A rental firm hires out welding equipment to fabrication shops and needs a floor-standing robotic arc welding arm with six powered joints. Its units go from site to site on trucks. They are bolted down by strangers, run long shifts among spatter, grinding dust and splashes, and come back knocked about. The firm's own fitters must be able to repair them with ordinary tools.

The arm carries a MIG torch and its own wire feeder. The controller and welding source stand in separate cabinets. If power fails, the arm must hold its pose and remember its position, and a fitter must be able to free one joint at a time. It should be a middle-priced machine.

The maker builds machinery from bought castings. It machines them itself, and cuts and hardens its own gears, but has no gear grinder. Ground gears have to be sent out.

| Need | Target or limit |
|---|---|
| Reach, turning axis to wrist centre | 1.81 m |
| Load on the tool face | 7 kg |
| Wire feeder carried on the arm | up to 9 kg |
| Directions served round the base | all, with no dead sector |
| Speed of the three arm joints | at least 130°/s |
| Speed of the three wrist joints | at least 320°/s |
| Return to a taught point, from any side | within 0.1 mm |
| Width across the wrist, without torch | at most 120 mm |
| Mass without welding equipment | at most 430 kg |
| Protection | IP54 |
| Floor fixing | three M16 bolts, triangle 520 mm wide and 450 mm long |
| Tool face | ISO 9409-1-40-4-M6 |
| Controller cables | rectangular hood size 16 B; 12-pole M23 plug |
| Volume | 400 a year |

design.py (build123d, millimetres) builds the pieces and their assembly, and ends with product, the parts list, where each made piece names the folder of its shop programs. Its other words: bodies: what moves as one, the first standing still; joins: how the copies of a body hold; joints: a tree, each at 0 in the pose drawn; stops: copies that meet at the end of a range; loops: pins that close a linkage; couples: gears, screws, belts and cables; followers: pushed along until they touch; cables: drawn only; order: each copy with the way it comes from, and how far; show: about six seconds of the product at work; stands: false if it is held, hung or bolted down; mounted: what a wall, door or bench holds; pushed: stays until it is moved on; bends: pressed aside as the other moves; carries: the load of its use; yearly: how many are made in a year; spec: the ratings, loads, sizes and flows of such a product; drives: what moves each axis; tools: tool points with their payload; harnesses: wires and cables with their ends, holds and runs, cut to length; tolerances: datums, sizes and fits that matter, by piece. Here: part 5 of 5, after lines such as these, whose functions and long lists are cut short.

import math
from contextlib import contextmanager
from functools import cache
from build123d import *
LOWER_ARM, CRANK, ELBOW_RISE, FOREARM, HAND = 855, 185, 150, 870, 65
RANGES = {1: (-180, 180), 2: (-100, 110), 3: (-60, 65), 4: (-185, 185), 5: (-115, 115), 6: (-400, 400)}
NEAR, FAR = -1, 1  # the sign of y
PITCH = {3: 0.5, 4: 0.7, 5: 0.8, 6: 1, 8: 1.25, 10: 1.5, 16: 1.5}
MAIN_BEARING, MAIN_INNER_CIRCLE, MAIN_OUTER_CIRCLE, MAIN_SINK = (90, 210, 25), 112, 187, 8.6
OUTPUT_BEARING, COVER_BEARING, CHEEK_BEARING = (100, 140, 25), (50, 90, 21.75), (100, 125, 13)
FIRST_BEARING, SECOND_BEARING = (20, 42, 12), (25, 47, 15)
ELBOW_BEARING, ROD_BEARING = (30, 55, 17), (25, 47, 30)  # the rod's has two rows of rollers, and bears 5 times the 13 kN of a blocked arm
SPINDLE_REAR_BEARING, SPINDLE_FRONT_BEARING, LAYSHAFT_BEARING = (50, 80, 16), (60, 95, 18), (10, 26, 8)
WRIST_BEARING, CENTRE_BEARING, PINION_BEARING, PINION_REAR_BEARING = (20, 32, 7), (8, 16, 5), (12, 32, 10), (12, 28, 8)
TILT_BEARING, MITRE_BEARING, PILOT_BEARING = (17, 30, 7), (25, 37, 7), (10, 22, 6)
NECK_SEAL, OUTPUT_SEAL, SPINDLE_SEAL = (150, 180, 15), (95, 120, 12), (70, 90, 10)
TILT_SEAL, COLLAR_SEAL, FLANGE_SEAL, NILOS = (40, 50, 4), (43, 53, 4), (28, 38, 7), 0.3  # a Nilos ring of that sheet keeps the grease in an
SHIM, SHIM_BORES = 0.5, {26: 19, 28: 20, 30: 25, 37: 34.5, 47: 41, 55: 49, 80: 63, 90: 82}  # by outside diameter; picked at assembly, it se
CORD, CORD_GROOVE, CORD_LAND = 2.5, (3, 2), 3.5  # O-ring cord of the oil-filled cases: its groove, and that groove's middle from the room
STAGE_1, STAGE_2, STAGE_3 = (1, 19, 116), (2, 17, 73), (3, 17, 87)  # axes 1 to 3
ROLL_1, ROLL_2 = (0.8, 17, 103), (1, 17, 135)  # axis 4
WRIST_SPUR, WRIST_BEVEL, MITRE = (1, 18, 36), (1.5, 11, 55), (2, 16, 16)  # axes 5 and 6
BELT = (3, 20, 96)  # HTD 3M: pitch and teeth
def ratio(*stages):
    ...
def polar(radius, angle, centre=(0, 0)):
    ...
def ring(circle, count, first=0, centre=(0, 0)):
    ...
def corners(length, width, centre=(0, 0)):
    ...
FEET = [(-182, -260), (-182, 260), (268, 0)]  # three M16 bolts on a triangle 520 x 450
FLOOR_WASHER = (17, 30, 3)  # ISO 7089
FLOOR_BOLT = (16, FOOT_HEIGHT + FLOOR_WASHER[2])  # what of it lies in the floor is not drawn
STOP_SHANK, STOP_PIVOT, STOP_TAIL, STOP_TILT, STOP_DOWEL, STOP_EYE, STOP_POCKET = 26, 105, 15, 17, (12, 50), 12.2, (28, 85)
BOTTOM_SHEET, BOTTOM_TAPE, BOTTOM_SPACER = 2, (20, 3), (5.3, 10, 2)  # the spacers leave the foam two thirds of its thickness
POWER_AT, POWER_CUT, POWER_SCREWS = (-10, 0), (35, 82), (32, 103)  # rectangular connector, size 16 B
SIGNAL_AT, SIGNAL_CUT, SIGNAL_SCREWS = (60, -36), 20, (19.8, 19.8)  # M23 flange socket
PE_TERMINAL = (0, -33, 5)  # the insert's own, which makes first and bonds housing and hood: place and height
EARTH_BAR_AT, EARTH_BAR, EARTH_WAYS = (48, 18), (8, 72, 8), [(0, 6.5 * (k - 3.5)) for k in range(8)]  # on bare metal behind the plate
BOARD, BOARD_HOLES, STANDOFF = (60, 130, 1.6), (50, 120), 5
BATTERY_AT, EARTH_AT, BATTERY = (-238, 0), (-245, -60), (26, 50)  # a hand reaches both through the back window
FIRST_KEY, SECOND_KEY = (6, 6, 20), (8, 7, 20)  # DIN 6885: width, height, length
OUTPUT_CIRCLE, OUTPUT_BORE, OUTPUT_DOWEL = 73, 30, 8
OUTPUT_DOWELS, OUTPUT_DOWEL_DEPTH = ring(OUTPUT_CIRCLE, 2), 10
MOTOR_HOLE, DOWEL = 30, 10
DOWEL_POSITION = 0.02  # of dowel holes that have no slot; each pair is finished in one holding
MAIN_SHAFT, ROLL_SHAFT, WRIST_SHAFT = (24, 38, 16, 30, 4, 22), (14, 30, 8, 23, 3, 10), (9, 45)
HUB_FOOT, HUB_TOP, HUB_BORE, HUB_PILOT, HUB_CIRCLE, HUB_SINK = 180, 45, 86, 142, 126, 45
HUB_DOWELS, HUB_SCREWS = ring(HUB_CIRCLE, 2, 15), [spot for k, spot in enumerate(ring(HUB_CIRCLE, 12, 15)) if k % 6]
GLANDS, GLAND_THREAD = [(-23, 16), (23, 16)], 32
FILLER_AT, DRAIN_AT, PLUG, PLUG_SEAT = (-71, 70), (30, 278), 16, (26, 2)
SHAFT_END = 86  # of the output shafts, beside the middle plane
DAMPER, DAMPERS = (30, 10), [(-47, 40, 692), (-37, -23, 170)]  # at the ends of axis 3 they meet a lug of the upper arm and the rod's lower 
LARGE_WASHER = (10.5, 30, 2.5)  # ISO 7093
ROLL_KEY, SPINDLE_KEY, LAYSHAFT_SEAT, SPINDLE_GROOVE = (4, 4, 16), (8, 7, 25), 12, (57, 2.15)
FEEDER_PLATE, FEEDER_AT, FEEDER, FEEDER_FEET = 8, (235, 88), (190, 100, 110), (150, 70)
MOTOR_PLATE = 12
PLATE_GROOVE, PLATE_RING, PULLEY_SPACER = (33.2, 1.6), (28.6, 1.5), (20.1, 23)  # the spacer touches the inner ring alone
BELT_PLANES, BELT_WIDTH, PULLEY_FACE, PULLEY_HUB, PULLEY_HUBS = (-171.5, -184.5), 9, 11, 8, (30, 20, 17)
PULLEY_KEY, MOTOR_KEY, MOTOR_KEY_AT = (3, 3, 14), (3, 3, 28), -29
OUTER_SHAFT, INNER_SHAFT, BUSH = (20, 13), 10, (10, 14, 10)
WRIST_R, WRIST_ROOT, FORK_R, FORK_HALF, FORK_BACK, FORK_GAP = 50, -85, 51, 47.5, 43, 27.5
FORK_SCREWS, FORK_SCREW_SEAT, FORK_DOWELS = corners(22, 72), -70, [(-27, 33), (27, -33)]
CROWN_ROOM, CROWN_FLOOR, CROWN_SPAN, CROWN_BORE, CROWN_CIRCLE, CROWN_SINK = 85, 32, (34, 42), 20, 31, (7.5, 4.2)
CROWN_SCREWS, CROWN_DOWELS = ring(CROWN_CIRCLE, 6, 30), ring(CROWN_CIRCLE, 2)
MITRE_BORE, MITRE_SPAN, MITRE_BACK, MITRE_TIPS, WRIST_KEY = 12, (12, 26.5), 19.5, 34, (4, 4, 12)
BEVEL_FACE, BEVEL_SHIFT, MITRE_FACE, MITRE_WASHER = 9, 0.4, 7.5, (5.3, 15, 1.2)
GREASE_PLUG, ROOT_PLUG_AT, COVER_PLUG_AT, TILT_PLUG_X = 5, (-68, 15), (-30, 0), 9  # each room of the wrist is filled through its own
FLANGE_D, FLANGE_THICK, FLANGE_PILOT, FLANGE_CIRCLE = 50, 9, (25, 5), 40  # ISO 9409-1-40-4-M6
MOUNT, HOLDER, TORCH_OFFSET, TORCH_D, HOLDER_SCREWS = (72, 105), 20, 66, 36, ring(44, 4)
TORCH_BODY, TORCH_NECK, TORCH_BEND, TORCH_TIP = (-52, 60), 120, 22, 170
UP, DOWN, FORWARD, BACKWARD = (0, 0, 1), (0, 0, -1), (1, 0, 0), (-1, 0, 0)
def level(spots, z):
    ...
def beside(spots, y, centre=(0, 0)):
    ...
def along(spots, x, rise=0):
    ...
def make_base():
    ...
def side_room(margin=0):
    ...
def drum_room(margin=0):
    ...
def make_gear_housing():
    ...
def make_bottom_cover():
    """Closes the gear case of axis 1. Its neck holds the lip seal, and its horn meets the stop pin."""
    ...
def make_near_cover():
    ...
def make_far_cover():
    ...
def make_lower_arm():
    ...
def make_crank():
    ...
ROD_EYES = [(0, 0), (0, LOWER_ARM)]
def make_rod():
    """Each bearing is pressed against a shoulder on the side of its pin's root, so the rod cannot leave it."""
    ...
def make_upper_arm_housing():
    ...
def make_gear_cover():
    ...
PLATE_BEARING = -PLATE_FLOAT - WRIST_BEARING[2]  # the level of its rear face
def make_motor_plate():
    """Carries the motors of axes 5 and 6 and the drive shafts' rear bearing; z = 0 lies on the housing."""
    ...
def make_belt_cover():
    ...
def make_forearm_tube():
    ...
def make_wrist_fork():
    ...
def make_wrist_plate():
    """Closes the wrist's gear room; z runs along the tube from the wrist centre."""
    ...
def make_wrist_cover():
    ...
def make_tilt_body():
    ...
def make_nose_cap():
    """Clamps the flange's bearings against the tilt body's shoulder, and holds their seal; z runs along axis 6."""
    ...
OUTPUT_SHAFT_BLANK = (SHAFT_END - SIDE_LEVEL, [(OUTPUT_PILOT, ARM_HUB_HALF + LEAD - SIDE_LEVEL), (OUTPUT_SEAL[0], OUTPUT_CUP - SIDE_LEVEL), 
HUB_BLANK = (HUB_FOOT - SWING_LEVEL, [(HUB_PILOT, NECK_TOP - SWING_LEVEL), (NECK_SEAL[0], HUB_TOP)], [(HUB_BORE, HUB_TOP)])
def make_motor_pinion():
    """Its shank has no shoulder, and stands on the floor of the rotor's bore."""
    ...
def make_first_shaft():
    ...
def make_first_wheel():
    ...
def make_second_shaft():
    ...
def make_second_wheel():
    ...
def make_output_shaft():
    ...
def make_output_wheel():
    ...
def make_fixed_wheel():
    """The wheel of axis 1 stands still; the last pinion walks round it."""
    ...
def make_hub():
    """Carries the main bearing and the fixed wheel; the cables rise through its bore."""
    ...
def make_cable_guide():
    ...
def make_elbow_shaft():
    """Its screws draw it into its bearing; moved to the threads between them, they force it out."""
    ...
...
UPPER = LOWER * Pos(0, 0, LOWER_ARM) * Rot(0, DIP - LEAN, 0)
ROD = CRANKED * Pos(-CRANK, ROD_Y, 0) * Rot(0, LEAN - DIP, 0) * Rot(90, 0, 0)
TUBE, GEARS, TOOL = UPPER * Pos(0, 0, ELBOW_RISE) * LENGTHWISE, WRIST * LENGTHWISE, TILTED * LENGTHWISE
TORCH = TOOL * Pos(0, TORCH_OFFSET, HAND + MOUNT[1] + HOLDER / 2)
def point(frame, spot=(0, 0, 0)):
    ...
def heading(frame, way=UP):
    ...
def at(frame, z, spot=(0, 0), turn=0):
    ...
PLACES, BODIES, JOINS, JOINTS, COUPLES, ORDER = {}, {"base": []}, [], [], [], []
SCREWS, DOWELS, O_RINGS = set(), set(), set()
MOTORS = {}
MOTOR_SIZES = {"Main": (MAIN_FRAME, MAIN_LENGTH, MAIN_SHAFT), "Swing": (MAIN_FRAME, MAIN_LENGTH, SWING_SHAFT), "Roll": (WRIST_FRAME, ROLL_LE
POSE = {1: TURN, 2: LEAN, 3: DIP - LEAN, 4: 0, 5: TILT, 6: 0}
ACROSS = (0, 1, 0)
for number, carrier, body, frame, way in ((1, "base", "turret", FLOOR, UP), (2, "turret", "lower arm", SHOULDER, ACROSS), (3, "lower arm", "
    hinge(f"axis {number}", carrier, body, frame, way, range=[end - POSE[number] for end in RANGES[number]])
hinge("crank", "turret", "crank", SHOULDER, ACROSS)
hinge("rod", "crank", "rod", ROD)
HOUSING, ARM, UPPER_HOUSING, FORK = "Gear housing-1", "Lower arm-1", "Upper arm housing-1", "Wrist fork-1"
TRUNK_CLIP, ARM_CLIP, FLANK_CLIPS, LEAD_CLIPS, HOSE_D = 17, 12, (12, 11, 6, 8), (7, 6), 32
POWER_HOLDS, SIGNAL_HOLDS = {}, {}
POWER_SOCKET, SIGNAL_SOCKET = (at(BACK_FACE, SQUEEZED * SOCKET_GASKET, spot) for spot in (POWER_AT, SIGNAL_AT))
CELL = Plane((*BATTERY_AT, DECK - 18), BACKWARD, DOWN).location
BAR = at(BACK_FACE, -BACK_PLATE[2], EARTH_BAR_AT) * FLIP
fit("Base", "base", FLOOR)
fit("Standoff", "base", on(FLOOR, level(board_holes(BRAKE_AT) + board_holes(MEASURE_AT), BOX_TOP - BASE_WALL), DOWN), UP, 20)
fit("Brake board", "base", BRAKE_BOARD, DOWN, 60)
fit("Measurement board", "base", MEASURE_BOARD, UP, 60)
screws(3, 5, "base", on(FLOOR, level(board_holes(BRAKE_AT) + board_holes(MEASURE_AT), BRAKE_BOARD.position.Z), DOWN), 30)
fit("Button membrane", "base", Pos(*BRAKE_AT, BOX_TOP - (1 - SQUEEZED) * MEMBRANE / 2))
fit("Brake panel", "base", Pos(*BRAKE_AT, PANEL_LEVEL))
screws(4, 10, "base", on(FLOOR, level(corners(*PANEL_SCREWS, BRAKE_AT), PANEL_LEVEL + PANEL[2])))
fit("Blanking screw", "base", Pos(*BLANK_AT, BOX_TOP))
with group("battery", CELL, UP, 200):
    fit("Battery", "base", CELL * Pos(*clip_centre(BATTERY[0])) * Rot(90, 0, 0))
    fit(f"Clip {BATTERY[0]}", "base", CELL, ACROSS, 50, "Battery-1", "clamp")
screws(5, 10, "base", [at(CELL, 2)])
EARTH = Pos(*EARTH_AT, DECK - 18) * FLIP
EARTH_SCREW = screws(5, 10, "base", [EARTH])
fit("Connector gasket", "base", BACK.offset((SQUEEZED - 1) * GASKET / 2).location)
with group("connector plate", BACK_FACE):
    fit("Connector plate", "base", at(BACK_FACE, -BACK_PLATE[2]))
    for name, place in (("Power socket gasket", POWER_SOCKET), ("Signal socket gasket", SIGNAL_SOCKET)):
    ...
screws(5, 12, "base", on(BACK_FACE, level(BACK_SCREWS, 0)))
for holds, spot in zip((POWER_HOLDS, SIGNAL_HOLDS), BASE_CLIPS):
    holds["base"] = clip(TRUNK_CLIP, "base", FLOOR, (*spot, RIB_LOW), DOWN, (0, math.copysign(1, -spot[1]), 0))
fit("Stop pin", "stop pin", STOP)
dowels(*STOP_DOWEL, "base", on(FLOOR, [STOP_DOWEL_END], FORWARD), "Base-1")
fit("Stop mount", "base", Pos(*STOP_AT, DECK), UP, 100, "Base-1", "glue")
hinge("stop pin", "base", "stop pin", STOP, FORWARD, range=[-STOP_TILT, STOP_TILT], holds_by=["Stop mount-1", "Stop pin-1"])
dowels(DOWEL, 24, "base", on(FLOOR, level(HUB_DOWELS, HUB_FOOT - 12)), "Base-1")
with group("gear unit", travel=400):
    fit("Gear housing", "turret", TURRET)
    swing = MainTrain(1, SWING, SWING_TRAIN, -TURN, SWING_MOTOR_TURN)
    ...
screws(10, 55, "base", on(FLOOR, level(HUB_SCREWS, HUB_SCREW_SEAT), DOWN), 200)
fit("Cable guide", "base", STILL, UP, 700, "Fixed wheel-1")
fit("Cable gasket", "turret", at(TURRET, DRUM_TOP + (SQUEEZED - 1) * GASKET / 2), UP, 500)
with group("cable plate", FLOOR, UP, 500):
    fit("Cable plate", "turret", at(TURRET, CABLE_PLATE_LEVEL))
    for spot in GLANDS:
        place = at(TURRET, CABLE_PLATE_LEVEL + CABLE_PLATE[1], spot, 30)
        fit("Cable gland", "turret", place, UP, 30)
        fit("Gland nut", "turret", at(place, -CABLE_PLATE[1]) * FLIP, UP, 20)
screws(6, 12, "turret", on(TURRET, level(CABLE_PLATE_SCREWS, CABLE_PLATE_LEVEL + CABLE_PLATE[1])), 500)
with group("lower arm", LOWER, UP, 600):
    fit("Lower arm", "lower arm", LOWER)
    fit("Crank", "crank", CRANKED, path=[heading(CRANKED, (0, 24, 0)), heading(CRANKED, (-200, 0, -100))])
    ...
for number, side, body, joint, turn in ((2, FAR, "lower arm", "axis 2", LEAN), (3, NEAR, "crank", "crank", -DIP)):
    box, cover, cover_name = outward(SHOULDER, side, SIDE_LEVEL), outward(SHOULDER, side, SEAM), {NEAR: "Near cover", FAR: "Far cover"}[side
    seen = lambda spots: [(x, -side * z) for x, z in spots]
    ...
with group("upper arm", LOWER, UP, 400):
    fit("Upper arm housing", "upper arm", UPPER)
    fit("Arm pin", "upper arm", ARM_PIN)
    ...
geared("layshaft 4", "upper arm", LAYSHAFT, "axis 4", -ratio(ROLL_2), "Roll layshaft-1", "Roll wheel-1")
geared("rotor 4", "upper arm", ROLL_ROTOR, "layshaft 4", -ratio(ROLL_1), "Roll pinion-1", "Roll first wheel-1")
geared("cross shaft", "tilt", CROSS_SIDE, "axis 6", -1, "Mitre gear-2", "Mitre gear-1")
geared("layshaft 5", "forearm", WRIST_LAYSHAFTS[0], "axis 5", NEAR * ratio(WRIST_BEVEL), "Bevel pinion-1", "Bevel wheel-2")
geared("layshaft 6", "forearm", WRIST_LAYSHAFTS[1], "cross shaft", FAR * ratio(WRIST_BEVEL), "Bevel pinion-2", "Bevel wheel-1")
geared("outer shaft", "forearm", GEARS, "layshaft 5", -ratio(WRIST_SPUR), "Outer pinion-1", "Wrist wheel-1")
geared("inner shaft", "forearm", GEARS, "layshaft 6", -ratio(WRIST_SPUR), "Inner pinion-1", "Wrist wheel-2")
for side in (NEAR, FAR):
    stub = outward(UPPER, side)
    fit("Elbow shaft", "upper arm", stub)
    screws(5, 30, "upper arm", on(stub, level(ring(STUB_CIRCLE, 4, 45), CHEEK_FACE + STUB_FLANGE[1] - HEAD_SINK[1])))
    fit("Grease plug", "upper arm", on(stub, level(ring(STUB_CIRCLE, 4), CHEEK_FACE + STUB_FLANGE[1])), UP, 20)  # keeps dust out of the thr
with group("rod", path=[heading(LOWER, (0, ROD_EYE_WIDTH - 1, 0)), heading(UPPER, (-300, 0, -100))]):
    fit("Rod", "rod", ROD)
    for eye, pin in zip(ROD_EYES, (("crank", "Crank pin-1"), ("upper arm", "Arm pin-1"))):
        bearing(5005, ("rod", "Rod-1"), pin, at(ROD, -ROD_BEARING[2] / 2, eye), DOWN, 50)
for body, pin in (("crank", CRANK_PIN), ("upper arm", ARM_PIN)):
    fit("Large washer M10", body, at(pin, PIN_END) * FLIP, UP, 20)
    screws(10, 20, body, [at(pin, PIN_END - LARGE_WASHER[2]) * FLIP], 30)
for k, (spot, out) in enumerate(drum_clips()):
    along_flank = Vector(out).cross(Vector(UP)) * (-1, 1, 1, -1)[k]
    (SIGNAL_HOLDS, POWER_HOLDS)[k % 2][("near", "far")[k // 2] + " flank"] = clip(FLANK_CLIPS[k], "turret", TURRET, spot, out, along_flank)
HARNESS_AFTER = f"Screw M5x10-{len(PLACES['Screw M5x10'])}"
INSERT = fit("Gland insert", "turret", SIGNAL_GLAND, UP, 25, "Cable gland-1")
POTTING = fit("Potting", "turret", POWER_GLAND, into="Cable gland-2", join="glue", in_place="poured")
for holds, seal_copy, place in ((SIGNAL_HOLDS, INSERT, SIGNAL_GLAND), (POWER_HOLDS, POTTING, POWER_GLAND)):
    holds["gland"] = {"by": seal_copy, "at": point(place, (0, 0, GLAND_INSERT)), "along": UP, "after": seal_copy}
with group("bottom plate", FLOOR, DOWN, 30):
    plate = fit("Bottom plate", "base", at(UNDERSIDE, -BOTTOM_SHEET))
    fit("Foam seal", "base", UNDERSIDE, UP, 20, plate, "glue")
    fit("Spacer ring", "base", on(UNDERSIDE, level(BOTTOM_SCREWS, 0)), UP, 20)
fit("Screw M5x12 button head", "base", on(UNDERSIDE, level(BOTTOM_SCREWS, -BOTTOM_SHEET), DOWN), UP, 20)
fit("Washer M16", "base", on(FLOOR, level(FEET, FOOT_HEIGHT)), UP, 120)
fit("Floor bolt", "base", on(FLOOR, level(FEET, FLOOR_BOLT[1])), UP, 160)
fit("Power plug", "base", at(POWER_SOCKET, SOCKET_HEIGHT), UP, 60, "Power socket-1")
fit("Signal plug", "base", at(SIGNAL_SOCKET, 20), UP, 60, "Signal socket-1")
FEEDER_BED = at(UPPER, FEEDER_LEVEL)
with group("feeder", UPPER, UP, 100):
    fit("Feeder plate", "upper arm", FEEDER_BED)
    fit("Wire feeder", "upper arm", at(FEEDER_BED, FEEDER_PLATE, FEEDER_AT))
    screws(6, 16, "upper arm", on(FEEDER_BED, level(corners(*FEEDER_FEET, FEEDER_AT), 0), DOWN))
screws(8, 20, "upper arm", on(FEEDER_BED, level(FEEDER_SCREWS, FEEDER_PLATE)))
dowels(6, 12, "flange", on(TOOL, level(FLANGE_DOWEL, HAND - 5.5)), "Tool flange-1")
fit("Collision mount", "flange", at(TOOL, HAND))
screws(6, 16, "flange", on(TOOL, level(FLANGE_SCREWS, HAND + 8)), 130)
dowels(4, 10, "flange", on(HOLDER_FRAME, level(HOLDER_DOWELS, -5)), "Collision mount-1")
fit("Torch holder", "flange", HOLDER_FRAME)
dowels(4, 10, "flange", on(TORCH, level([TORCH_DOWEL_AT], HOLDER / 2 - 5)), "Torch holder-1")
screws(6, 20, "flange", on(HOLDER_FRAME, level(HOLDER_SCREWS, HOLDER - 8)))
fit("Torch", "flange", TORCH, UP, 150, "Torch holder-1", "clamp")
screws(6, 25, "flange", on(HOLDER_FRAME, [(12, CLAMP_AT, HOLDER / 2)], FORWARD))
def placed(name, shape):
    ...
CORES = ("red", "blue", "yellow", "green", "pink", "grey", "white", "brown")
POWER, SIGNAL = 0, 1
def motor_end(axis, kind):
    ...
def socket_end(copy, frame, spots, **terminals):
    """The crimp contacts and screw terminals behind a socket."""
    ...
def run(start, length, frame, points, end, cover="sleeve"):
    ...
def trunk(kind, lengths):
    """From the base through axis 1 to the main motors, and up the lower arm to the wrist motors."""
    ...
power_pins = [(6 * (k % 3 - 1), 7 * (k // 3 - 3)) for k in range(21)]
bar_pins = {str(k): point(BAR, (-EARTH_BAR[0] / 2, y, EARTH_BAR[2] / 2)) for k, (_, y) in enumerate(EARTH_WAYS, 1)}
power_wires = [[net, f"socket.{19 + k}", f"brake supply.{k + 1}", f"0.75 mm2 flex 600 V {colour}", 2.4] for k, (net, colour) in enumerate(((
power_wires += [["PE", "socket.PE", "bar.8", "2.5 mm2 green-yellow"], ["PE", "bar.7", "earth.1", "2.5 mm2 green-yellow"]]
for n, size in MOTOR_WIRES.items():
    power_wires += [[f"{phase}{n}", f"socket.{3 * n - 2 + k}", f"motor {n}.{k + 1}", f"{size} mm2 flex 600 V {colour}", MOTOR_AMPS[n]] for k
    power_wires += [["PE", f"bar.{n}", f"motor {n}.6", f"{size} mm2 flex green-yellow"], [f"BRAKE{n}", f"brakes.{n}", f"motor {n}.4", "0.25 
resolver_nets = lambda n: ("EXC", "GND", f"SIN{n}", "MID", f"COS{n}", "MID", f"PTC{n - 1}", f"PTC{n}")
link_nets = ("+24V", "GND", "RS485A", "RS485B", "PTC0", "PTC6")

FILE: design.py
HARNESSES = [
    {
        "name": "Power",
        "after": HARNESS_AFTER,
        "ends": {
            "socket": socket_end("Power socket-1", POWER_SOCKET, power_pins, PE=PE_TERMINAL),
            "bar": {"on": "Earth bar-1", "by": "ferrule", "at": point(BAR, (-EARTH_BAR[0] / 2, 0, EARTH_BAR[2] / 2)), "out": heading(BAR, BACKWARD), "row": heading(BAR, ACROSS), "pins": bar_pins},
            "brake supply": {"board": "Brake board-1", "ref": "J1"},
            "brakes": {"board": "Brake board-1", "ref": "J2"},
            "earth": {"on": EARTH_SCREW, "by": "ring M5", "at": point(EARTH), "out": BACKWARD, "row": DOWN},
            **{f"motor {n}": motor_end(n, POWER) for n in MOTORS},
        },
        "holds": {**POWER_HOLDS, "fork": {"at": [-325, 0, 80], "along": FORWARD}, "fan": {"at": [-275, -14, 55], "along": FORWARD}},
        "runs": [["socket", 55, "fork"], ["bar", 90, "fork"], run("fork", 280, FLOOR, [(-290, -45, 95), (-315, -95, 95), (-352, -70, 75), (-330, -25, 58)], "fan"), ["brake supply", 120, "fan"], ["brakes", 190, "fan"], ["earth", 110, "fan"], run("fan", 60, FLOOR, [], "base"), *trunk(POWER, (1380, 515, 360, 330, 285, 370, 400, 620, 310, 720, 220, 350, 320))],
        "wires": power_wires,
    },
    {
        "name": "Signal",
        "after": HARNESS_AFTER,
        "ends": {**{f"board {n}": {"board": "Measurement board-1", "ref": f"J{n}", "keyed": f"sleeve marked {n}"} for n in MOTORS}, **{f"motor {n}": motor_end(n, SIGNAL) for n in MOTORS}},
        "holds": SIGNAL_HOLDS,
        "runs": [*[[f"board {n}", 245 - 5 * min(n, 5), "base"] for n in MOTORS], *trunk(SIGNAL, (1300, 440, 335, 240, 275, 470, 425, 620, 310, 700, 240, 280, 335))],
        "cables": [{"kind": "4x2x0.14 screened robot cable", "from": f"board {n}", "to": f"motor {n}", "cores": [[net, str(k), str(k), colour, 0.02] for k, (net, colour) in enumerate(zip(resolver_nets(n), CORES), 1)] + [["GND", "9", "9", "drain", 0]]} for n in MOTORS],
    },
    {
        "name": "Serial link",
        "after": HARNESS_AFTER,
        "ends": {"socket": socket_end("Signal socket-1", SIGNAL_SOCKET, ring(11, 6)), "board": {"board": "Measurement board-1", "ref": "J7"}},
        "runs": [run("socket", 450, FLOOR, [(-350, -45, 25), (-345, 40, 18), (-340, 120, 30), (-345, 110, 80), (-340, 40, 95)], "board", "twisted")],
        "wires": [[net, f"socket.{k}", f"board.{k}", f"0.25 mm2 {colour}", 0.1] for k, (net, colour) in enumerate(zip(link_nets, CORES), 1)],
    },
    {
        "name": "Battery",
        "after": HARNESS_AFTER,
        "ends": {"cell": {"on": "Battery-1", "by": "lead", "at": point(CELL * Pos(*clip_centre(BATTERY[0])), (0, BATTERY[1] / 2, 0)), "out": heading(CELL, ACROSS), "row": FORWARD}, "board": {"board": "Measurement board-1", "ref": "J8"}},
        "runs": [run("cell", 150, FLOOR, [(-264, 58, 112), (-296, 56, 108)], "board", "twisted")],
        "wires": [["VBAT", "cell.1", "board.1", "AWG24 red", 0.001], ["GND", "cell.2", "board.2", "AWG24 black", 0.001]],
    },
]


def led(body, frame, spot, way):
    return [body, point(frame, spot), heading(frame, Vector(way).normalized())]


# The welding conduits guide the filler wire, and carry gas and current with it; they hang free of the robot's own harness,
# and only their outsides are drawn
FEEDER_FRAME, FEEDER_PORT = at(FEEDER_BED, FEEDER_PLATE, FEEDER_AT), FEEDER[0] / 2 + 20
CABLES = [
    {"d": HOSE_D, "finish": "black rubber", "through": [
        led("upper arm", FEEDER_FRAME, (-FEEDER_PORT, 0, 40), BACKWARD),
        led("upper arm", UPPER, (-50, 125, 200), (-1, 0.1, -1.4)),
        ["upper arm", HOSE_HOLD["at"], heading(UPPER, BACKWARD)],
        led("base", TURRET, (-318, 110, 1057), (-0.25, 0, -1)),
        led("base", TURRET, (-440, 110, 675), (-0.5, 0, -1)),
        led("base", TURRET, (-640, 110, 470), (-1, 0, -0.9)),
        led("base", TURRET, (-1000, 110, HOSE_D / 2), BACKWARD)]},
    {"d": 26, "finish": "black rubber", "through": [
        led("upper arm", FEEDER_FRAME, (FEEDER_PORT, 0, 40), FORWARD),
        led("forearm", UPPER, (480, 100, 90), (1, 0, -0.7)),
        led("forearm", UPPER, (640, 100, 55), (1, 0, 0.2)),
        led("forearm", UPPER, (810, 85, 175), (1, -0.3, 0.9)),
        led("flange", TORCH, (0, 0, TORCH_BODY[0] - 20), UP)]},
    {"d": 7, "finish": "black rubber", "through": [
        led("upper arm", FEEDER_FRAME, (FEEDER[0] / 2, 25, 15), FORWARD),
        led("forearm", UPPER, (470, 85, 10), (0.6, 0, -1)),
        led("forearm", UPPER, (600, 70, -80), FORWARD),
        led("forearm", UPPER, (740, 70, 80), (1, 0, 0.9)),
        led("flange", TOOL, (MOUNT[0] / 2, 0, HAND + 40), BACKWARD)]},
    # the ends of the two floor cables, which belong to the controller
    {"d": 18, "finish": "black rubber", "through": [
        led("base", POWER_SOCKET, (0, -20 - HOOD[1] / 2, SOCKET_HEIGHT + HOOD[2] - 22), (0, -1, 0)),
        led("base", FLOOR, (-550, -POWER_AT[0], 9), BACKWARD),
        led("base", FLOOR, (-750, -POWER_AT[0], 9), BACKWARD)]},
    {"d": 18, "finish": "grey plastic", "through": [
        led("base", SIGNAL_SOCKET, (0, 0, 20 + SIGNAL_PLUG[1]), UP),
        led("base", FLOOR, (-570, -SIGNAL_AT[0], 70), (-1, 0, -0.8)),
        led("base", FLOOR, (-750, -SIGNAL_AT[0], 9), BACKWARD)]},
]


ORANGE = "#e0531c paint"
MADE = {
    ("cast iron", ORANGE): ["Base", "Gear housing", "Bottom cover", "Near cover", "Far cover"],
    ("ductile iron", ORANGE): ["Lower arm", "Crank", "Rod", "Wrist fork"],
    ("aluminium A356", ORANGE): ["Upper arm housing", "Gear cover", "Belt cover", "Forearm tube"],
    ("aluminium 6061-T6", ORANGE): ["Motor plate", "Main motor lid", "Wrist motor lid", "Wrist cover", "Wrist plate"],
    ("aluminium 6061-T6", "aluminium"): ["Torch holder"],
    ("case-hardening steel 16MnCr5", "bright steel"): ["Motor pinion", "First shaft", "First wheel", "Second shaft", "Second wheel", "Output wheel", "Fixed wheel", "Roll pinion", "Roll layshaft", "Roll first wheel", "Roll wheel", "Outer pinion", "Inner pinion", "Wrist wheel"],
    ("steel C45", "bright steel"): ["Hub", "Output shaft", "Spindle", "Outer drive shaft", "Inner drive shaft", "Tilt hub", "Cross shaft", "Bearing sleeve"],
    ("steel C45", "blackened steel"): ["Tool flange", "Tilt body", "Nose cap"],
    ("alloy steel 42CrMo4", "blackened steel"): ["Stop pin"],
    ("alloy steel 42CrMo4", "bright steel"): ["Tilt collar"],
    ("acetal (POM)", "black plastic"): ["Cable guide"],
    ("steel C45", ORANGE): ["Elbow shaft", "Crank pin", "Arm pin"],
    ("mild steel S235", ORANGE): ["Bottom plate", "Connector plate", "Brake panel", "Cable plate", "Feeder plate"],
    ("rubber", "black rubber"): ["Connector gasket", "Cable gasket", "Button membrane"],
    ("FR4", "green plastic"): ["Measurement board", "Brake board"],
}


def bought(name, material, finish, grams, **more):
    return {"bought": name, "material": material, "finish": finish, "grams": grams, **more}


def thread(d, start, end, male=False, pitch=None):
    return {"male": male, "d": d, "pitch": pitch or PITCH[d], "from": list(start), "to": list(end)}


def tapped(d, spots, start, end):
    return [thread(d, (*spot, start), (*spot, end)) for spot in spots]


def two_rings(number, name, grams):
    return {f"Bearing {number} {ring}": bought(name, "bearing steel 100Cr6", "ground steel", round(grams * share)) for ring, share in (("outer", 0.35 if "taper" in name else 0.65), ("inner", 0.65 if "taper" in name else 0.35))}


def servo(kind, name, grams):
    frame, length, _ = MOTOR_SIZES[kind]
    name = f"AC servo motor {name}, with resolver and 24 V spring brake"
    return {f"{kind} motor": bought(name, "aluminium, steel and copper", ORANGE, 0.75 * grams, threads=tapped(4, lid_screws(frame), length, length - 10)), f"{kind} motor rotor": bought(name, "steel", "bright steel", 0.25 * grams)}


def timing_pulley(teeth, bore, hub, grams):
    z = (PULLEY_FACE + PULLEY_HUB) / 2
    return bought(f"timing pulley HTD 3M, {teeth} teeth, 9 mm belt, bore {bore} with keyway", "aluminium 6061", "aluminium", grams, threads=[thread(4, (*polar(bore / 2, a), z), (*polar(hub / 2, a), z)) for a in SET_SCREWS])


BOUGHT = {
    **{f"Screw M{d}x{length}": {"bought": f"ISO4762 M{d}x{length}"} for d, length in sorted(SCREWS)},
    **{f"Dowel {d}x{length}": {"bought": f"ISO2338 {d}x{length}"} for d, length in sorted(DOWELS)},
    **{f"Set screw {size}": {"bought": f"ISO4026 {size}"} for size in ("M4x4", "M4x5")},
    "Blanking screw": {"bought": "ISO4762 M10x16", "finish": ORANGE},
    "Grease plug": {"bought": "ISO4026 M5x6 precoated with sealing thread lock"},
    **{f"Screw {size} button head": {"bought": f"ISO7380 {size}"} for size in ("M5x10", "M5x12")},
    "Spacer ring": bought("spacer ring 5.3 x 10 x 2, steel", "steel", "zinc steel", 0.9),
    "Foam seal": bought("self-adhesive closed-cell EPDM foam tape 20 x 3", "foam", "black rubber", 17, flexible=True),
    "Washer M5": {"bought": "ISO7089 M5"},
    "Washer M16": {"bought": "ISO7089 M16"},
    "Floor bolt": bought("floor anchor bolt M16 with socket head, class 8.8", "steel", "blackened steel", 120, threads=[thread(FLOOR_BOLT[0], (0, 0, -30), (0, 0, -FLOOR_BOLT[1]), True, 2)]),
    "Lock nut M5": {"bought": "ISO7040 M5"},
    **{f"O-ring {bore}x{cord}": {"bought": f"ORING {bore}x{cord}"} for bore, cord in sorted(O_RINGS)},
    **{name: bought("O-ring cord 2.5 mm, nbr, spliced to a ring", "rubber", "black rubber", 8) for name in ("Drum cord", "Cover cord")},
    **{f"Shim {outside}": bought(f"shim ring {bore} x {outside} x {SHIM}, steel", "spring steel", "bright steel", round(0.003 * (outside**2 - bore**2), 1)) for outside, bore in SHIM_BORES.items()},
    **{f"Spring pin {d}x{length}": bought(f"slotted spring pin ISO 8752 {d} x {length}, heavy duty", "spring steel", "blackened steel", grams) for d, length, grams in ((3, 8, 0.3), (3, 14, 0.5), (4, 24, 1.4))},
    "Large washer M10": bought("large washer ISO 7093 M10", "steel", "zinc steel", 12),
    "Large washer M5": bought("large washer ISO 7093 M5", "steel", "zinc steel", 1.4),
    "Shim ring": bought(f"shim ring 12 x 18 x {SHIM}, steel, DIN 988", "spring steel", "bright steel", 0.5),
    **{f"Nilos ring {size[0]}": bought(f"Nilos ring {number} AV", "steel", "zinc steel", size[0] / 7) for number, size in ((32005, SECOND_BEARING), (32006, ELBOW_BEARING))},
    **{"Key {}x{}x{}".format(*size): bought("parallel key DIN6885 A {} x {} x {}".format(*size), "steel C45", "bright steel", round(math.prod(size) * 0.0074, 1)) for size in (FIRST_KEY, SECOND_KEY, ROLL_KEY, SPINDLE_KEY, WRIST_KEY, PULLEY_KEY, MOTOR_KEY)},
    "Circlip 60": bought("shaft circlip DIN 471 60 x 2", "spring steel", "blackened steel", 13, flexible=True),
    "Snap ring 32": bought("bore snap ring without lugs SB 32 x 1.5", "spring steel", "blackened steel", 2.5, flexible=True),
    "Pulley spacer": bought("spacer ring 20.1 x 23 x 4.5, steel", "steel", "bright steel", 3.5),
    **{f"Bearing {number} {ring}": {"bought": f"BEARING {number}"} for number in (688, 6000, 6001, 6004, 6201, 6804, 6900) for ring in ("outer", "inner")},
    **two_rings(6010, "deep groove ball bearing 6010-2RS, 50 x 80 x 16", 260),
    **two_rings(5005, "sealed double-row full-complement cylindrical roller bearing NNF 5005 C3, 25 x 47 x 30, C0 65 kN", 230),
    **two_rings(6012, "deep groove ball bearing 6012-2RS, 60 x 95 x 18", 420),
    **two_rings(61820, "deep groove ball bearing 61820-2RS, 100 x 125 x 13", 310),
    **two_rings(32005, "tapered roller bearing ISO 355 25/47/15", 110),
    **two_rings(32006, "tapered roller bearing ISO 355 30/55/17, greased", 170),
    **two_rings(30210, "tapered roller bearing ISO 355 50/90/21.75", 540),
    **two_rings(32920, "tapered roller bearing ISO 355 100/140/25", 1150),
    **two_rings(71805, "angular contact ball bearing 71805, 25 x 37 x 7", 21),
    **two_rings(71903, "angular contact ball bearing 71903, 17 x 30 x 7", 17),
    "Main bearing outer": bought("cross-roller ring with bolt holes 90/210/25, sealed", "bearing steel 100Cr6", "ground steel", 3000),
    "Main bearing inner": bought("cross-roller ring with bolt holes 90/210/25, sealed", "bearing steel 100Cr6", "ground steel", 1900, threads=tapped(8, ring(MAIN_INNER_CIRCLE, 12), 0, MAIN_BEARING[2])),
    "Bush": bought("sintered bronze bush 10 x 14 x 10", "sintered bronze", "bronze", 5),
    **{name: bought("rotary shaft seal {} x {} x {}, type A, nbr".format(*size), "rubber", "black rubber", grams) for name, size, grams in (("Neck seal", NECK_SEAL, 230), ("Output seal", OUTPUT_SEAL, 105), ("Spindle seal", SPINDLE_SEAL, 55), ("Tilt seal", TILT_SEAL, 5), ("Collar seal", COLLAR_SEAL, 5), ("Flange seal", FLANGE_SEAL, 7))},

    "Oil plug": bought("screw plug DIN908 M16x1.5 with sealing ring", "steel", "zinc steel", 23, threads=[thread(PLUG, (0, 0, 0), (0, 0, -12), True)]),
    **servo("Main", "400 V 2 kW, 6.4 Nm at 3000 rpm, 4500 rpm at most, 5 A, oil-tight shaft seal", 8200),
    **servo("Swing", "400 V 2 kW, 6.4 Nm at 3000 rpm, 4500 rpm at most, 5 A, oil-tight shaft seal, long shaft", 8250),
    **servo("Roll", "400 V 0.6 kW, 1.9 Nm at 3000 rpm, 1.6 A", 3200),
    **servo("Wrist", "400 V 0.2 kW, 0.64 Nm at 3000 rpm, 5000 rpm at most, 0.8 A", 1500),
    "Outer pulley": timing_pulley(BELT[2], OUTER_SHAFT[0], PULLEY_HUBS[0], 185),
    "Inner pulley": timing_pulley(BELT[2], INNER_SHAFT, PULLEY_HUBS[1], 190),
    "Motor pulley": timing_pulley(BELT[1], WRIST_SHAFT[0], PULLEY_HUBS[2], 10),
    "Belt": bought("timing belt HTD 3M, 9 wide, endless, 375 long, 125 teeth", "rubber", "black rubber", 8, flexible=True),
    # The bevel sets come from a gear cutter, with their journals and holes finished to these sizes.
    "Bevel pinion": bought("hardened bevel pinion shaft, module 1.5, 11 teeth, of a lapped 5:1 set", "case-hardening steel 16MnCr5", "bright steel", 60),
    "Bevel wheel": bought("hardened bevel wheel, module 1.5, 55 teeth, of a lapped 5:1 set", "case-hardening steel 16MnCr5", "bright steel", 260),
    "Mitre gear": bought("case-hardened mitre gear, module 2, 16 teeth, bore 12 with keyway, of a lapped pair", "case-hardening steel 16MnCr5", "bright steel", 51),
    "Damper": bought("polyurethane buffer 30 x 10 with stud M8", "rubber", "black rubber", 18, threads=[thread(8, (0, 0, 0), (0, 0, -10), True)]),
    "Stop mount": bought("rubber gaiter 66 x 24 for a 26 rod, nbr", "rubber", "black rubber", 20, flexible=True),
    **{name: bought(f"cushioned pipe clip DIN 3016 form 1, {name[5:]} mm", "zinc steel", "zinc steel", 4 + int(name[5:]) // 3) for name in PLACES if name.startswith("Clip ")},
    "Cable gland": bought("cable gland M32 x 1.5 for slit inserts, nickel-plated", "brass", "nickel", 85, threads=[thread(GLAND_THREAD, (0, 0, 0), (0, 0, -12), True, 1.5)]),
    "Gland insert": bought("slit multi-hole sealing insert 6 x 4.4 for gland M32, nbr", "rubber", "black rubber", 9),
    "Potting": bought("soft two-part polyurethane potting resin", "rubber", "black rubber", 7),
    "Gland nut": bought("brass locknut M32 x 1.5", "brass", "nickel", 8, threads=[thread(GLAND_THREAD, (0, 0, 0), (0, 0, 4), False, 1.5)]),
    "Standoff": bought("male-female hexagon standoff M3 x 5 + 4.5, brass", "brass", "nickel", 1.4, threads=[thread(3, (0, 0, 0), (0, 0, -4.5), True), thread(3, (0, 0, STANDOFF), (0, 0, 1))]),
    "Battery": bought("lithium cell size C, 3.6 V 8.5 Ah, with leads", "steel", "dark blue plastic", 52),
    "Power socket": bought("heavy-duty bulkhead housing size 16 B with 40-pole + PE insert, 500 V 16 A, leading PE contact with screw terminal", "aluminium A380", "grey paint", 190),
    "Power socket gasket": bought("flange gasket for bulkhead housing size 16 B, nbr", "rubber", "black rubber", 2.5),
    "Earth bar": bought("brass earth bar 8 x 8, 8 ways to 6 mm2, 63 A", "brass", "nickel", 32),
    "Signal socket gasket": bought("flange gasket for socket M23, nbr", "rubber", "black rubber", 0.4),
    "Power plug": bought("heavy-duty hood size 16 B with 40-pole + PE insert, side entry", "aluminium A380", "dark grey paint", 300),
    "Signal socket": bought("flange socket M23, 12-pole", "brass", "nickel", 55),
    "Signal plug": bought("cable plug M23, 12-pole", "brass", "nickel", 110),
    "Wire feeder": bought("robot wire feeder 42 V, four rolls", "aluminium and steel", "#a8401a paint", 4500, threads=tapped(6, corners(*FEEDER_FEET), 0, 13)),
    "Collision mount": bought("torch collision mount for ISO 9409-1-40-4-M6", "aluminium 6061", "aluminium", 950, threads=tapped(6, HOLDER_SCREWS, MOUNT[1], MOUNT[1] - 10)),
    "Torch": bought("robot MIG torch 350 A with 22 degree neck and locating collar", "copper and brass", "dark grey plastic", 1100),
}


def drive(number, motor_torque, overload, stages, speed, **more):
    """Torques at the joint, with 3% lost in each stage. overload is the drive's current limit, which spares the rod and the wrist's bevel gears."""
    rated = round(motor_torque * ratio(*stages) * 0.97 ** len(stages))
    return {"joint": f"axis {number}", "by": MOTORS[number]["parts"], "rated": rated, "peak": round(overload * rated), "speed": speed, "brake": True, **more}


def close_holes(spots, d):
    return [{"at": [round(v, 3) for v in spot], "d": d, "position": DOWEL_POSITION} for spot in spots]


CLOSE_HOLES = {
    "Base": close_holes(level(HUB_DOWELS, HUB_FOOT - 5), DOWEL),
    "Hub": close_holes(level(HUB_DOWELS, HUB_BLANK[0] + 5), DOWEL),
    "Output shaft": close_holes(level(OUTPUT_DOWELS, OUTPUT_SHAFT_BLANK[0] + 5), OUTPUT_DOWEL),
    **{name: close_holes(beside(OUTPUT_DOWELS, side * (SHAFT_END - 5)), OUTPUT_DOWEL) for name, side in (("Lower arm", FAR), ("Crank", NEAR))},
    "Wrist fork": close_holes(along(FORK_DOWELS, WRIST_ROOT + 3), 4),
    "Wrist plate": close_holes(level(FORK_DOWELS, WRIST_ROOT - 3), 4),
    **{name: close_holes(level(CROWN_DOWELS, CROWN_SPAN[0] - 3), 4) for name in ("Cross shaft", "Tilt hub")},
}
MAIN_STAGES, WRIST_STAGES = (STAGE_1, STAGE_2, STAGE_3), (BELT, WRIST_SPUR, WRIST_BEVEL)

if __name__ == "__main__":
    assembly = Compound(children=[
        *placed("Base", make_base()),  # Base
        *placed("Brake board", make_brake_board()),  # Brake board
        *placed("Measurement board", make_measurement_board()),  # Measurement board
        *placed("Button membrane", make_button_membrane()),  # Button membrane
        *placed("Brake panel", make_brake_panel()),  # Brake panel
        *placed("Connector gasket", make_connector_gasket()),  # Connector gasket
        *placed("Connector plate", make_connector_plate()),  # Connector plate
        *placed("Stop pin", make_stop_pin()),  # Stop pin
        *placed("Gear housing", make_gear_housing()),  # Gear housing
        *placed("Fixed wheel", make_fixed_wheel()),  # Fixed wheel
        *placed("Hub", make_hub()),  # Hub
        *placed("Cable guide", make_cable_guide()),  # Cable guide
        *placed("First shaft", make_first_shaft()),  # First shaft
        *placed("First wheel", make_first_wheel()),  # First wheel
        *placed("Second shaft", make_second_shaft()),  # Second shaft
        *placed("Second wheel", make_second_wheel()),  # Second wheel
        *placed("Bottom cover", make_bottom_cover()),  # Bottom cover
        *placed("Main motor lid", make_main_motor_lid()),  # Main motor lid
        *placed("Cable gasket", make_cable_gasket()),  # Cable gasket
        *placed("Cable plate", make_cable_plate()),  # Cable plate
        *placed("Lower arm", make_lower_arm()),  # Lower arm
        *placed("Crank", make_crank()),  # Crank
        *placed("Crank pin", make_crank_pin()),  # Crank pin
        *placed("Output shaft", make_output_shaft()),  # Output shaft
        *placed("Output wheel", make_output_wheel()),  # Output wheel
        *placed("Far cover", make_far_cover()),  # Far cover
        *placed("Motor pinion", make_motor_pinion()),  # Motor pinion
        *placed("Near cover", make_near_cover()),  # Near cover
        *placed("Upper arm housing", make_upper_arm_housing()),  # Upper arm housing
        *placed("Arm pin", make_arm_pin()),  # Arm pin
        *placed("Spindle", make_spindle()),  # Spindle
        *placed("Forearm tube", make_forearm_tube()),  # Forearm tube
        *placed("Gear cover", make_gear_cover()),  # Gear cover
        *placed("Roll layshaft", make_roll_layshaft()),  # Roll layshaft
        *placed("Roll first wheel", make_roll_first_wheel()),  # Roll first wheel
        *placed("Roll wheel", make_roll_wheel()),  # Roll wheel
        *placed("Roll pinion", make_roll_pinion()),  # Roll pinion
        *placed("Wrist motor lid", make_wrist_motor_lid()),  # Wrist motor lid
        *placed("Wrist fork", make_wrist_fork()),  # Wrist fork
        *placed("Inner drive shaft", make_inner_drive_shaft()),  # Inner drive shaft
        *placed("Inner pinion", make_inner_pinion()),  # Inner pinion
        *placed("Wrist wheel", make_wrist_wheel()),  # Wrist wheel
        *placed("Wrist plate", make_wrist_plate()),  # Wrist plate
        *placed("Outer pinion", make_outer_pinion()),  # Outer pinion
        *placed("Outer drive shaft", make_outer_drive_shaft()),  # Outer drive shaft
        *placed("Tilt body", make_tilt_body()),  # Tilt body
        *placed("Tilt collar", make_tilt_collar()),  # Tilt collar
        *placed("Tool flange", make_tool_flange()),  # Tool flange
        *placed("Nose cap", make_nose_cap()),  # Nose cap
        *placed("Bearing sleeve", make_bearing_sleeve()),  # Bearing sleeve
        *placed("Cross shaft", make_cross_shaft()),  # Cross shaft
        *placed("Tilt hub", make_tilt_hub()),  # Tilt hub
        *placed("Wrist cover", make_wrist_cover()),  # Wrist cover
        *placed("Motor plate", make_motor_plate()),  # Motor plate
        *placed("Belt cover", make_belt_cover()),  # Belt cover
        *placed("Elbow shaft", make_elbow_shaft()),  # Elbow shaft
        *placed("Rod", make_rod()),  # Rod
        *placed("Bottom plate", make_bottom_plate()),  # Bottom plate
        *placed("Feeder plate", make_feeder_plate()),  # Feeder plate
        *placed("Torch holder", make_torch_holder()),  # Torch holder
        *placed("Battery", battery()),  # Battery
        *placed("Bearing 688 inner", ball_ring(CENTRE_BEARING, False)),  # Bearing 688 inner
        *placed("Bearing 688 outer", ball_ring(CENTRE_BEARING, True)),  # Bearing 688 outer
        *placed("Bearing 5005 inner", roller_ring(ROD_BEARING, False)),  # Bearing 5005 inner
        *placed("Bearing 5005 outer", roller_ring(ROD_BEARING, True)),  # Bearing 5005 outer
        *placed("Bearing 6000 inner", ball_ring(LAYSHAFT_BEARING, False)),  # Bearing 6000 inner
        *placed("Bearing 6000 outer", ball_ring(LAYSHAFT_BEARING, True)),  # Bearing 6000 outer
        *placed("Bearing 6001 inner", ball_ring(PINION_REAR_BEARING, False)),  # Bearing 6001 inner
        *placed("Bearing 6001 outer", ball_ring(PINION_REAR_BEARING, True)),  # Bearing 6001 outer
        *placed("Bearing 6004 inner", ball_ring(FIRST_BEARING, False)),  # Bearing 6004 inner
        *placed("Bearing 6004 outer", ball_ring(FIRST_BEARING, True)),  # Bearing 6004 outer
        *placed("Bearing 6010 inner", ball_ring(SPINDLE_REAR_BEARING, False)),  # Bearing 6010 inner
        *placed("Bearing 6010 outer", ball_ring(SPINDLE_REAR_BEARING, True)),  # Bearing 6010 outer
        *placed("Bearing 6012 inner", ball_ring(SPINDLE_FRONT_BEARING, False)),  # Bearing 6012 inner
        *placed("Bearing 6012 outer", ball_ring(SPINDLE_FRONT_BEARING, True)),  # Bearing 6012 outer
        *placed("Bearing 6201 inner", ball_ring(PINION_BEARING, False)),  # Bearing 6201 inner
        *placed("Bearing 6201 outer", ball_ring(PINION_BEARING, True)),  # Bearing 6201 outer
        *placed("Bearing 6804 inner", ball_ring(WRIST_BEARING, False)),  # Bearing 6804 inner
        *placed("Bearing 6804 outer", ball_ring(WRIST_BEARING, True)),  # Bearing 6804 outer
        *placed("Bearing 6900 inner", ball_ring(PILOT_BEARING, False)),  # Bearing 6900 inner
        *placed("Bearing 6900 outer", ball_ring(PILOT_BEARING, True)),  # Bearing 6900 outer
        *placed("Bearing 30210 inner", taper_ring(COVER_BEARING, False)),  # Bearing 30210 inner
        *placed("Bearing 30210 outer", taper_ring(COVER_BEARING, True)),  # Bearing 30210 outer
        *placed("Bearing 32005 inner", taper_ring(SECOND_BEARING, False)),  # Bearing 32005 inner
        *placed("Bearing 32005 outer", taper_ring(SECOND_BEARING, True)),  # Bearing 32005 outer
        *placed("Bearing 32006 inner", taper_ring(ELBOW_BEARING, False)),  # Bearing 32006 inner
        *placed("Bearing 32006 outer", taper_ring(ELBOW_BEARING, True)),  # Bearing 32006 outer
        *placed("Bearing 32920 inner", taper_ring(OUTPUT_BEARING, False)),  # Bearing 32920 inner
        *placed("Bearing 32920 outer", taper_ring(OUTPUT_BEARING, True)),  # Bearing 32920 outer
        *placed("Bearing 61820 inner", ball_ring(CHEEK_BEARING, False)),  # Bearing 61820 inner
        *placed("Bearing 61820 outer", ball_ring(CHEEK_BEARING, True)),  # Bearing 61820 outer
        *placed("Bearing 71805 inner", ball_ring(MITRE_BEARING, False)),  # Bearing 71805 inner
        *placed("Bearing 71805 outer", ball_ring(MITRE_BEARING, True)),  # Bearing 71805 outer
        *placed("Bearing 71903 inner", ball_ring(TILT_BEARING, False)),  # Bearing 71903 inner
        *placed("Bearing 71903 outer", ball_ring(TILT_BEARING, True)),  # Bearing 71903 outer
        *placed("Belt", belt()),  # Belt
        *placed("Bevel pinion", bevel_pinion()),  # Bevel pinion
        *placed("Bevel wheel", bevel_wheel()),  # Bevel wheel
        *placed("Blanking screw", cap_screw(10, 16)),  # Blanking screw
        *placed("Bush", bush()),  # Bush
        *placed("Cable gland", gland()),  # Cable gland
        *placed("Gland insert", gland_insert()),  # Gland insert
        *placed("Circlip 60", circlip(SPINDLE_GROOVE[0], 66, 2)),  # Circlip 60
        *placed("Clip 6", p_clip(6)),  # Clip 6
        *placed("Clip 7", p_clip(7)),  # Clip 7
        *placed("Clip 8", p_clip(8)),  # Clip 8
        *placed("Clip 11", p_clip(11)),  # Clip 11
        *placed("Clip 12", p_clip(12)),  # Clip 12
        *placed("Clip 17", p_clip(17)),  # Clip 17
        *placed("Clip 26", p_clip(26)),  # Clip 26
        *placed("Clip 32", p_clip(32)),  # Clip 32
        *placed("Collar seal", lip_seal(*COLLAR_SEAL)),  # Collar seal
        *placed("Collision mount", collision_mount()),  # Collision mount
        *placed("Cover cord", cord_ring(side_room(CORD_LAND))),  # Cover cord
        *placed("Damper", buffer(*DAMPER, 8)),  # Damper
        *placed("Dowel 4x10", dowel(4, 10)),  # Dowel 4x10
        *placed("Dowel 4x12", dowel(4, 12)),  # Dowel 4x12
        *placed("Dowel 4x20", dowel(4, 20)),  # Dowel 4x20
        *placed("Dowel 5x16", dowel(5, 16)),  # Dowel 5x16
        *placed("Dowel 6x12", dowel(6, 12)),  # Dowel 6x12
        *placed("Dowel 8x20", dowel(8, 20)),  # Dowel 8x20
        *placed("Dowel 10x24", dowel(10, 24)),  # Dowel 10x24
        *placed("Dowel 12x50", dowel(12, 50)),  # Dowel 12x50
        *placed("Drum cord", cord_ring(drum_room(CORD_LAND))),  # Drum cord
        *placed("Earth bar", earth_bar()),  # Earth bar
        *placed("Flange seal", lip_seal(*FLANGE_SEAL)),  # Flange seal
        *placed("Floor bolt", cap_screw(*FLOOR_BOLT)),  # Floor bolt
        *placed("Foam seal", foam_seal()),  # Foam seal
        *placed("Gland nut", gland_nut()),  # Gland nut
        *placed("Grease plug", set_screw(GREASE_PLUG, 6)),  # Grease plug
        *placed("Inner pulley", pulley(BELT[2], INNER_SHAFT, PULLEY_HUBS[1])),  # Inner pulley
        *placed("Key 3x3x14", parallel_key(*PULLEY_KEY)),  # Key 3x3x14
        *placed("Key 3x3x28", parallel_key(*MOTOR_KEY)),  # Key 3x3x28
        *placed("Key 4x4x12", parallel_key(*WRIST_KEY)),  # Key 4x4x12
        *placed("Key 4x4x16", parallel_key(*ROLL_KEY)),  # Key 4x4x16
        *placed("Key 6x6x20", parallel_key(*FIRST_KEY)),  # Key 6x6x20
        *placed("Key 8x7x20", parallel_key(*SECOND_KEY)),  # Key 8x7x20
        *placed("Key 8x7x25", parallel_key(*SPINDLE_KEY)),  # Key 8x7x25
        *placed("Large washer M5", plain_ring(*MITRE_WASHER)),  # Large washer M5
        *placed("Large washer M10", plain_ring(*LARGE_WASHER)),  # Large washer M10
        *placed("Lock nut M5", lock_nut()),  # Lock nut M5
        *placed("Main bearing inner", main_ring(False)),  # Main bearing inner
        *placed("Main bearing outer", main_ring(True)),  # Main bearing outer
        *placed("Main motor", motor_case(*MOTOR_SIZES["Main"])),  # Main motor
        *placed("Main motor rotor", motor_rotor(*MOTOR_SIZES["Main"])),  # Main motor rotor
        *placed("Mitre gear", mitre_gear()),  # Mitre gear
        *placed("Motor pulley", pulley(BELT[1], WRIST_SHAFT[0], PULLEY_HUBS[2])),  # Motor pulley
        *placed("Neck seal", lip_seal(*NECK_SEAL)),  # Neck seal
        *placed("Nilos ring 25", nilos_ring(SECOND_BEARING)),  # Nilos ring 25
        *placed("Nilos ring 30", nilos_ring(ELBOW_BEARING)),  # Nilos ring 30
        *placed("O-ring 46x2", o_ring(46, 2)),  # O-ring 46x2
        *placed("O-ring 76x2", o_ring(76, 2)),  # O-ring 76x2
        *placed("O-ring 85x1.5", o_ring(85, 1.5)),  # O-ring 85x1.5
        *placed("O-ring 124x1.5", o_ring(124, 1.5)),  # O-ring 124x1.5
        *placed("O-ring 134x2.5", o_ring(134, 2.5)),  # O-ring 134x2.5
        *placed("Oil plug", screw_plug()),  # Oil plug
        *placed("Outer pulley", pulley(BELT[2], OUTER_SHAFT[0], PULLEY_HUBS[0])),  # Outer pulley
        *placed("Output seal", lip_seal(*OUTPUT_SEAL)),  # Output seal
        *placed("Potting", potting()),  # Potting
        *placed("Power plug", power_plug()),  # Power plug
        *placed("Power socket", power_socket()),  # Power socket
        *placed("Power socket gasket", power_socket_gasket()),  # Power socket gasket
        *placed("Pulley spacer", plain_ring(*PULLEY_SPACER, MOTOR_PLATE + PLATE_BEARING)),  # Pulley spacer
        *placed("Roll motor", motor_case(*MOTOR_SIZES["Roll"])),  # Roll motor
        *placed("Roll motor rotor", motor_rotor(*MOTOR_SIZES["Roll"])),  # Roll motor rotor
        *placed("Screw M3x5", cap_screw(3, 5)),  # Screw M3x5
        *placed("Screw M3x8", cap_screw(3, 8)),  # Screw M3x8
        *placed("Screw M3x10", cap_screw(3, 10)),  # Screw M3x10
        *placed("Screw M4x10", cap_screw(4, 10)),  # Screw M4x10
        *placed("Screw M4x12", cap_screw(4, 12)),  # Screw M4x12
        *placed("Screw M4x20", cap_screw(4, 20)),  # Screw M4x20
        *placed("Screw M4x40", cap_screw(4, 40)),  # Screw M4x40
        *placed("Screw M5x10", cap_screw(5, 10)),  # Screw M5x10
        *placed("Screw M5x10 button head", button_screw(5, 10)),  # Screw M5x10 button head
        *placed("Screw M5x12", cap_screw(5, 12)),  # Screw M5x12
        *placed("Screw M5x12 button head", button_screw(5, 12)),  # Screw M5x12 button head
        *placed("Screw M5x16", cap_screw(5, 16)),  # Screw M5x16
        *placed("Screw M5x30", cap_screw(5, 30)),  # Screw M5x30
        *placed("Screw M6x12", cap_screw(6, 12)),  # Screw M6x12
        *placed("Screw M6x16", cap_screw(6, 16)),  # Screw M6x16
        *placed("Screw M6x20", cap_screw(6, 20)),  # Screw M6x20
        *placed("Screw M6x25", cap_screw(6, 25)),  # Screw M6x25
        *placed("Screw M6x40", cap_screw(6, 40)),  # Screw M6x40
        *placed("Screw M8x20", cap_screw(8, 20)),  # Screw M8x20
        *placed("Screw M8x25", cap_screw(8, 25)),  # Screw M8x25
        *placed("Screw M8x30", cap_screw(8, 30)),  # Screw M8x30
        *placed("Screw M8x120", cap_screw(8, 120)),  # Screw M8x120
        *placed("Screw M10x20", cap_screw(10, 20)),  # Screw M10x20
        *placed("Screw M10x55", cap_screw(10, 55)),  # Screw M10x55
        *placed("Screw M10x100", cap_screw(10, 100)),  # Screw M10x100
        *placed("Set screw M4x4", set_screw(4, 4)),  # Set screw M4x4
        *placed("Set screw M4x5", set_screw(4, 5)),  # Set screw M4x5
        *placed("Shim 26", shim_ring(26)),  # Shim 26
        *placed("Shim 28", shim_ring(28)),  # Shim 28
        *placed("Shim 30", shim_ring(30)),  # Shim 30
        *placed("Shim 37", shim_ring(37)),  # Shim 37
        *placed("Shim 47", shim_ring(47)),  # Shim 47
        *placed("Shim 55", shim_ring(55)),  # Shim 55
        *placed("Shim 80", shim_ring(80)),  # Shim 80
        *placed("Shim 90", shim_ring(90)),  # Shim 90
        *placed("Shim ring", plain_ring(MITRE_BORE + 0.1, 18, SHIM)),  # Shim ring
        *placed("Signal plug", signal_plug()),  # Signal plug
        *placed("Signal socket", signal_socket()),  # Signal socket
        *placed("Signal socket gasket", signal_socket_gasket()),  # Signal socket gasket
        *placed("Snap ring 32", circlip(PLATE_GROOVE[0], *PLATE_RING)),  # Snap ring 32
        *placed("Spacer ring", plain_ring(*BOTTOM_SPACER)),  # Spacer ring
        *placed("Spindle seal", lip_seal(*SPINDLE_SEAL)),  # Spindle seal
        *placed("Spring pin 3x8", spring_pin(3, 8)),  # Spring pin 3x8
        *placed("Spring pin 3x14", spring_pin(3, 14)),  # Spring pin 3x14
        *placed("Spring pin 4x24", spring_pin(4, 24)),  # Spring pin 4x24
        *placed("Standoff", standoff()),  # Standoff
        *placed("Stop mount", stop_mount()),  # Stop mount
        *placed("Swing motor", motor_case(*MOTOR_SIZES["Swing"])),  # Swing motor
        *placed("Swing motor rotor", motor_rotor(*MOTOR_SIZES["Swing"])),  # Swing motor rotor
        *placed("Tilt seal", lip_seal(*TILT_SEAL)),  # Tilt seal
        *placed("Torch", torch()),  # Torch
        *placed("Washer M5", plain_ring(5.3, 10, 1)),  # Washer M5
        *placed("Washer M16", plain_ring(*FLOOR_WASHER)),  # Washer M16
        *placed("Wire feeder", wire_feeder()),  # Wire feeder
        *placed("Wrist motor", motor_case(*MOTOR_SIZES["Wrist"])),  # Wrist motor
        *placed("Wrist motor rotor", motor_rotor(*MOTOR_SIZES["Wrist"])),  # Wrist motor rotor
    ])

product = {
    "name": "Arc welding robot",
    "yearly": 400,
    "pieces": {**{name: {"folder": name.lower().replace(" ", "_"), "material": material, "finish": finish} for (material, finish), names in MADE.items() for name in names}, **BOUGHT},
    "bodies": BODIES,
    "joins": JOINS,
    "joints": JOINTS,
    "loops": [{"between": ["rod", "upper arm"], "at": point(ROD, (*ROD_EYES[1], 0)), "axis": heading(ROD)}],
    "couples": COUPLES,
    "followers": [{"joint": "stop pin", "between": ["Stop pin-1", "Bottom cover-1"], "pushed": True}],
    "stops": [{"joint": "stop pin", "at": side * STOP_TILT, "between": ["Stop pin-1", "Base-1"]} for side in (-1, 1)] + [{"joint": "axis 2", "at": end - POSE[2], "between": [damper, HOUSING]} for end, damper in zip(RANGES[2], ARM_DAMPERS)]
    + [{"joint": "axis 3", "at": end - POSE[3], "between": pair} for end, pair in zip(RANGES[3], (["Damper-1", "Upper arm housing-1"], ["Damper-2", "Rod-1"]))],
    "bends": [["Stop mount-1", "Stop pin-1"]],
    "drives": [
        drive(1, 6.4, 2.5, MAIN_STAGES, 150),
        drive(2, 6.4, 2.5, MAIN_STAGES, 150),
        drive(3, 6.4, 1.3, MAIN_STAGES, 150, **{"with": "axis 2"}),
        drive(4, 1.9, 2, (ROLL_1, ROLL_2), 360),
        drive(5, 0.64, 1.5, WRIST_STAGES, 360, **{"with": "axis 4"}),
        drive(6, 0.3, 1.4, WRIST_STAGES + (MITRE,), 450, **{"with": "axis 5"}),  # held to half its motor's torque; it turns with axis 4 too
    ],
    "tools": [{"on": "Tool flange-1", "at": point(TOOL, (0, 0, HAND)), "payload_kg": 7}],
    "carries": [{"on": ["Tool flange-1"], "newtons": 70}, {"on": ["Feeder plate-1"], "newtons": 100}],
    "tolerances": {name: {"features": features} for name, features in CLOSE_HOLES.items()},
    "order": ORDER,
    "show": [
        {"move": {"axis 1": -50, "axis 2": -12, "axis 3": -20, "axis 4": -90, "axis 5": -30, "axis 6": -90}, "seconds": 1.2},
        {"move": {"axis 1": -25, "axis 2": 28, "axis 3": -18, "axis 4": -30, "axis 5": 45, "axis 6": -60}, "seconds": 1.2},
        {"move": {"axis 1": 20, "axis 2": 28, "axis 3": -18, "axis 4": 30, "axis 5": 45, "axis 6": 60}, "seconds": 2, "steady": True},
        {"move": {"axis 1": 10, "axis 2": 5, "axis 3": -15, "axis 4": 100, "axis 5": 20, "axis 6": 120}, "seconds": 0.9},
        {"move": {f"axis {number}": 0 for number in RANGES}, "seconds": 0.9},
    ],
    "harnesses": HARNESSES,
    "cables": CABLES,
    "stands": False,
    "mounted": ["Base-1", *[f"Floor bolt-{k}" for k, _ in enumerate(FEET, 1)]],
    "spec": {"grams": 387000, "ip": 54, "mates": [["Tool flange-1", f"PCD {FLANGE_CIRCLE}"]]},  # 380 kg, and 7 kg of welding equipment
}
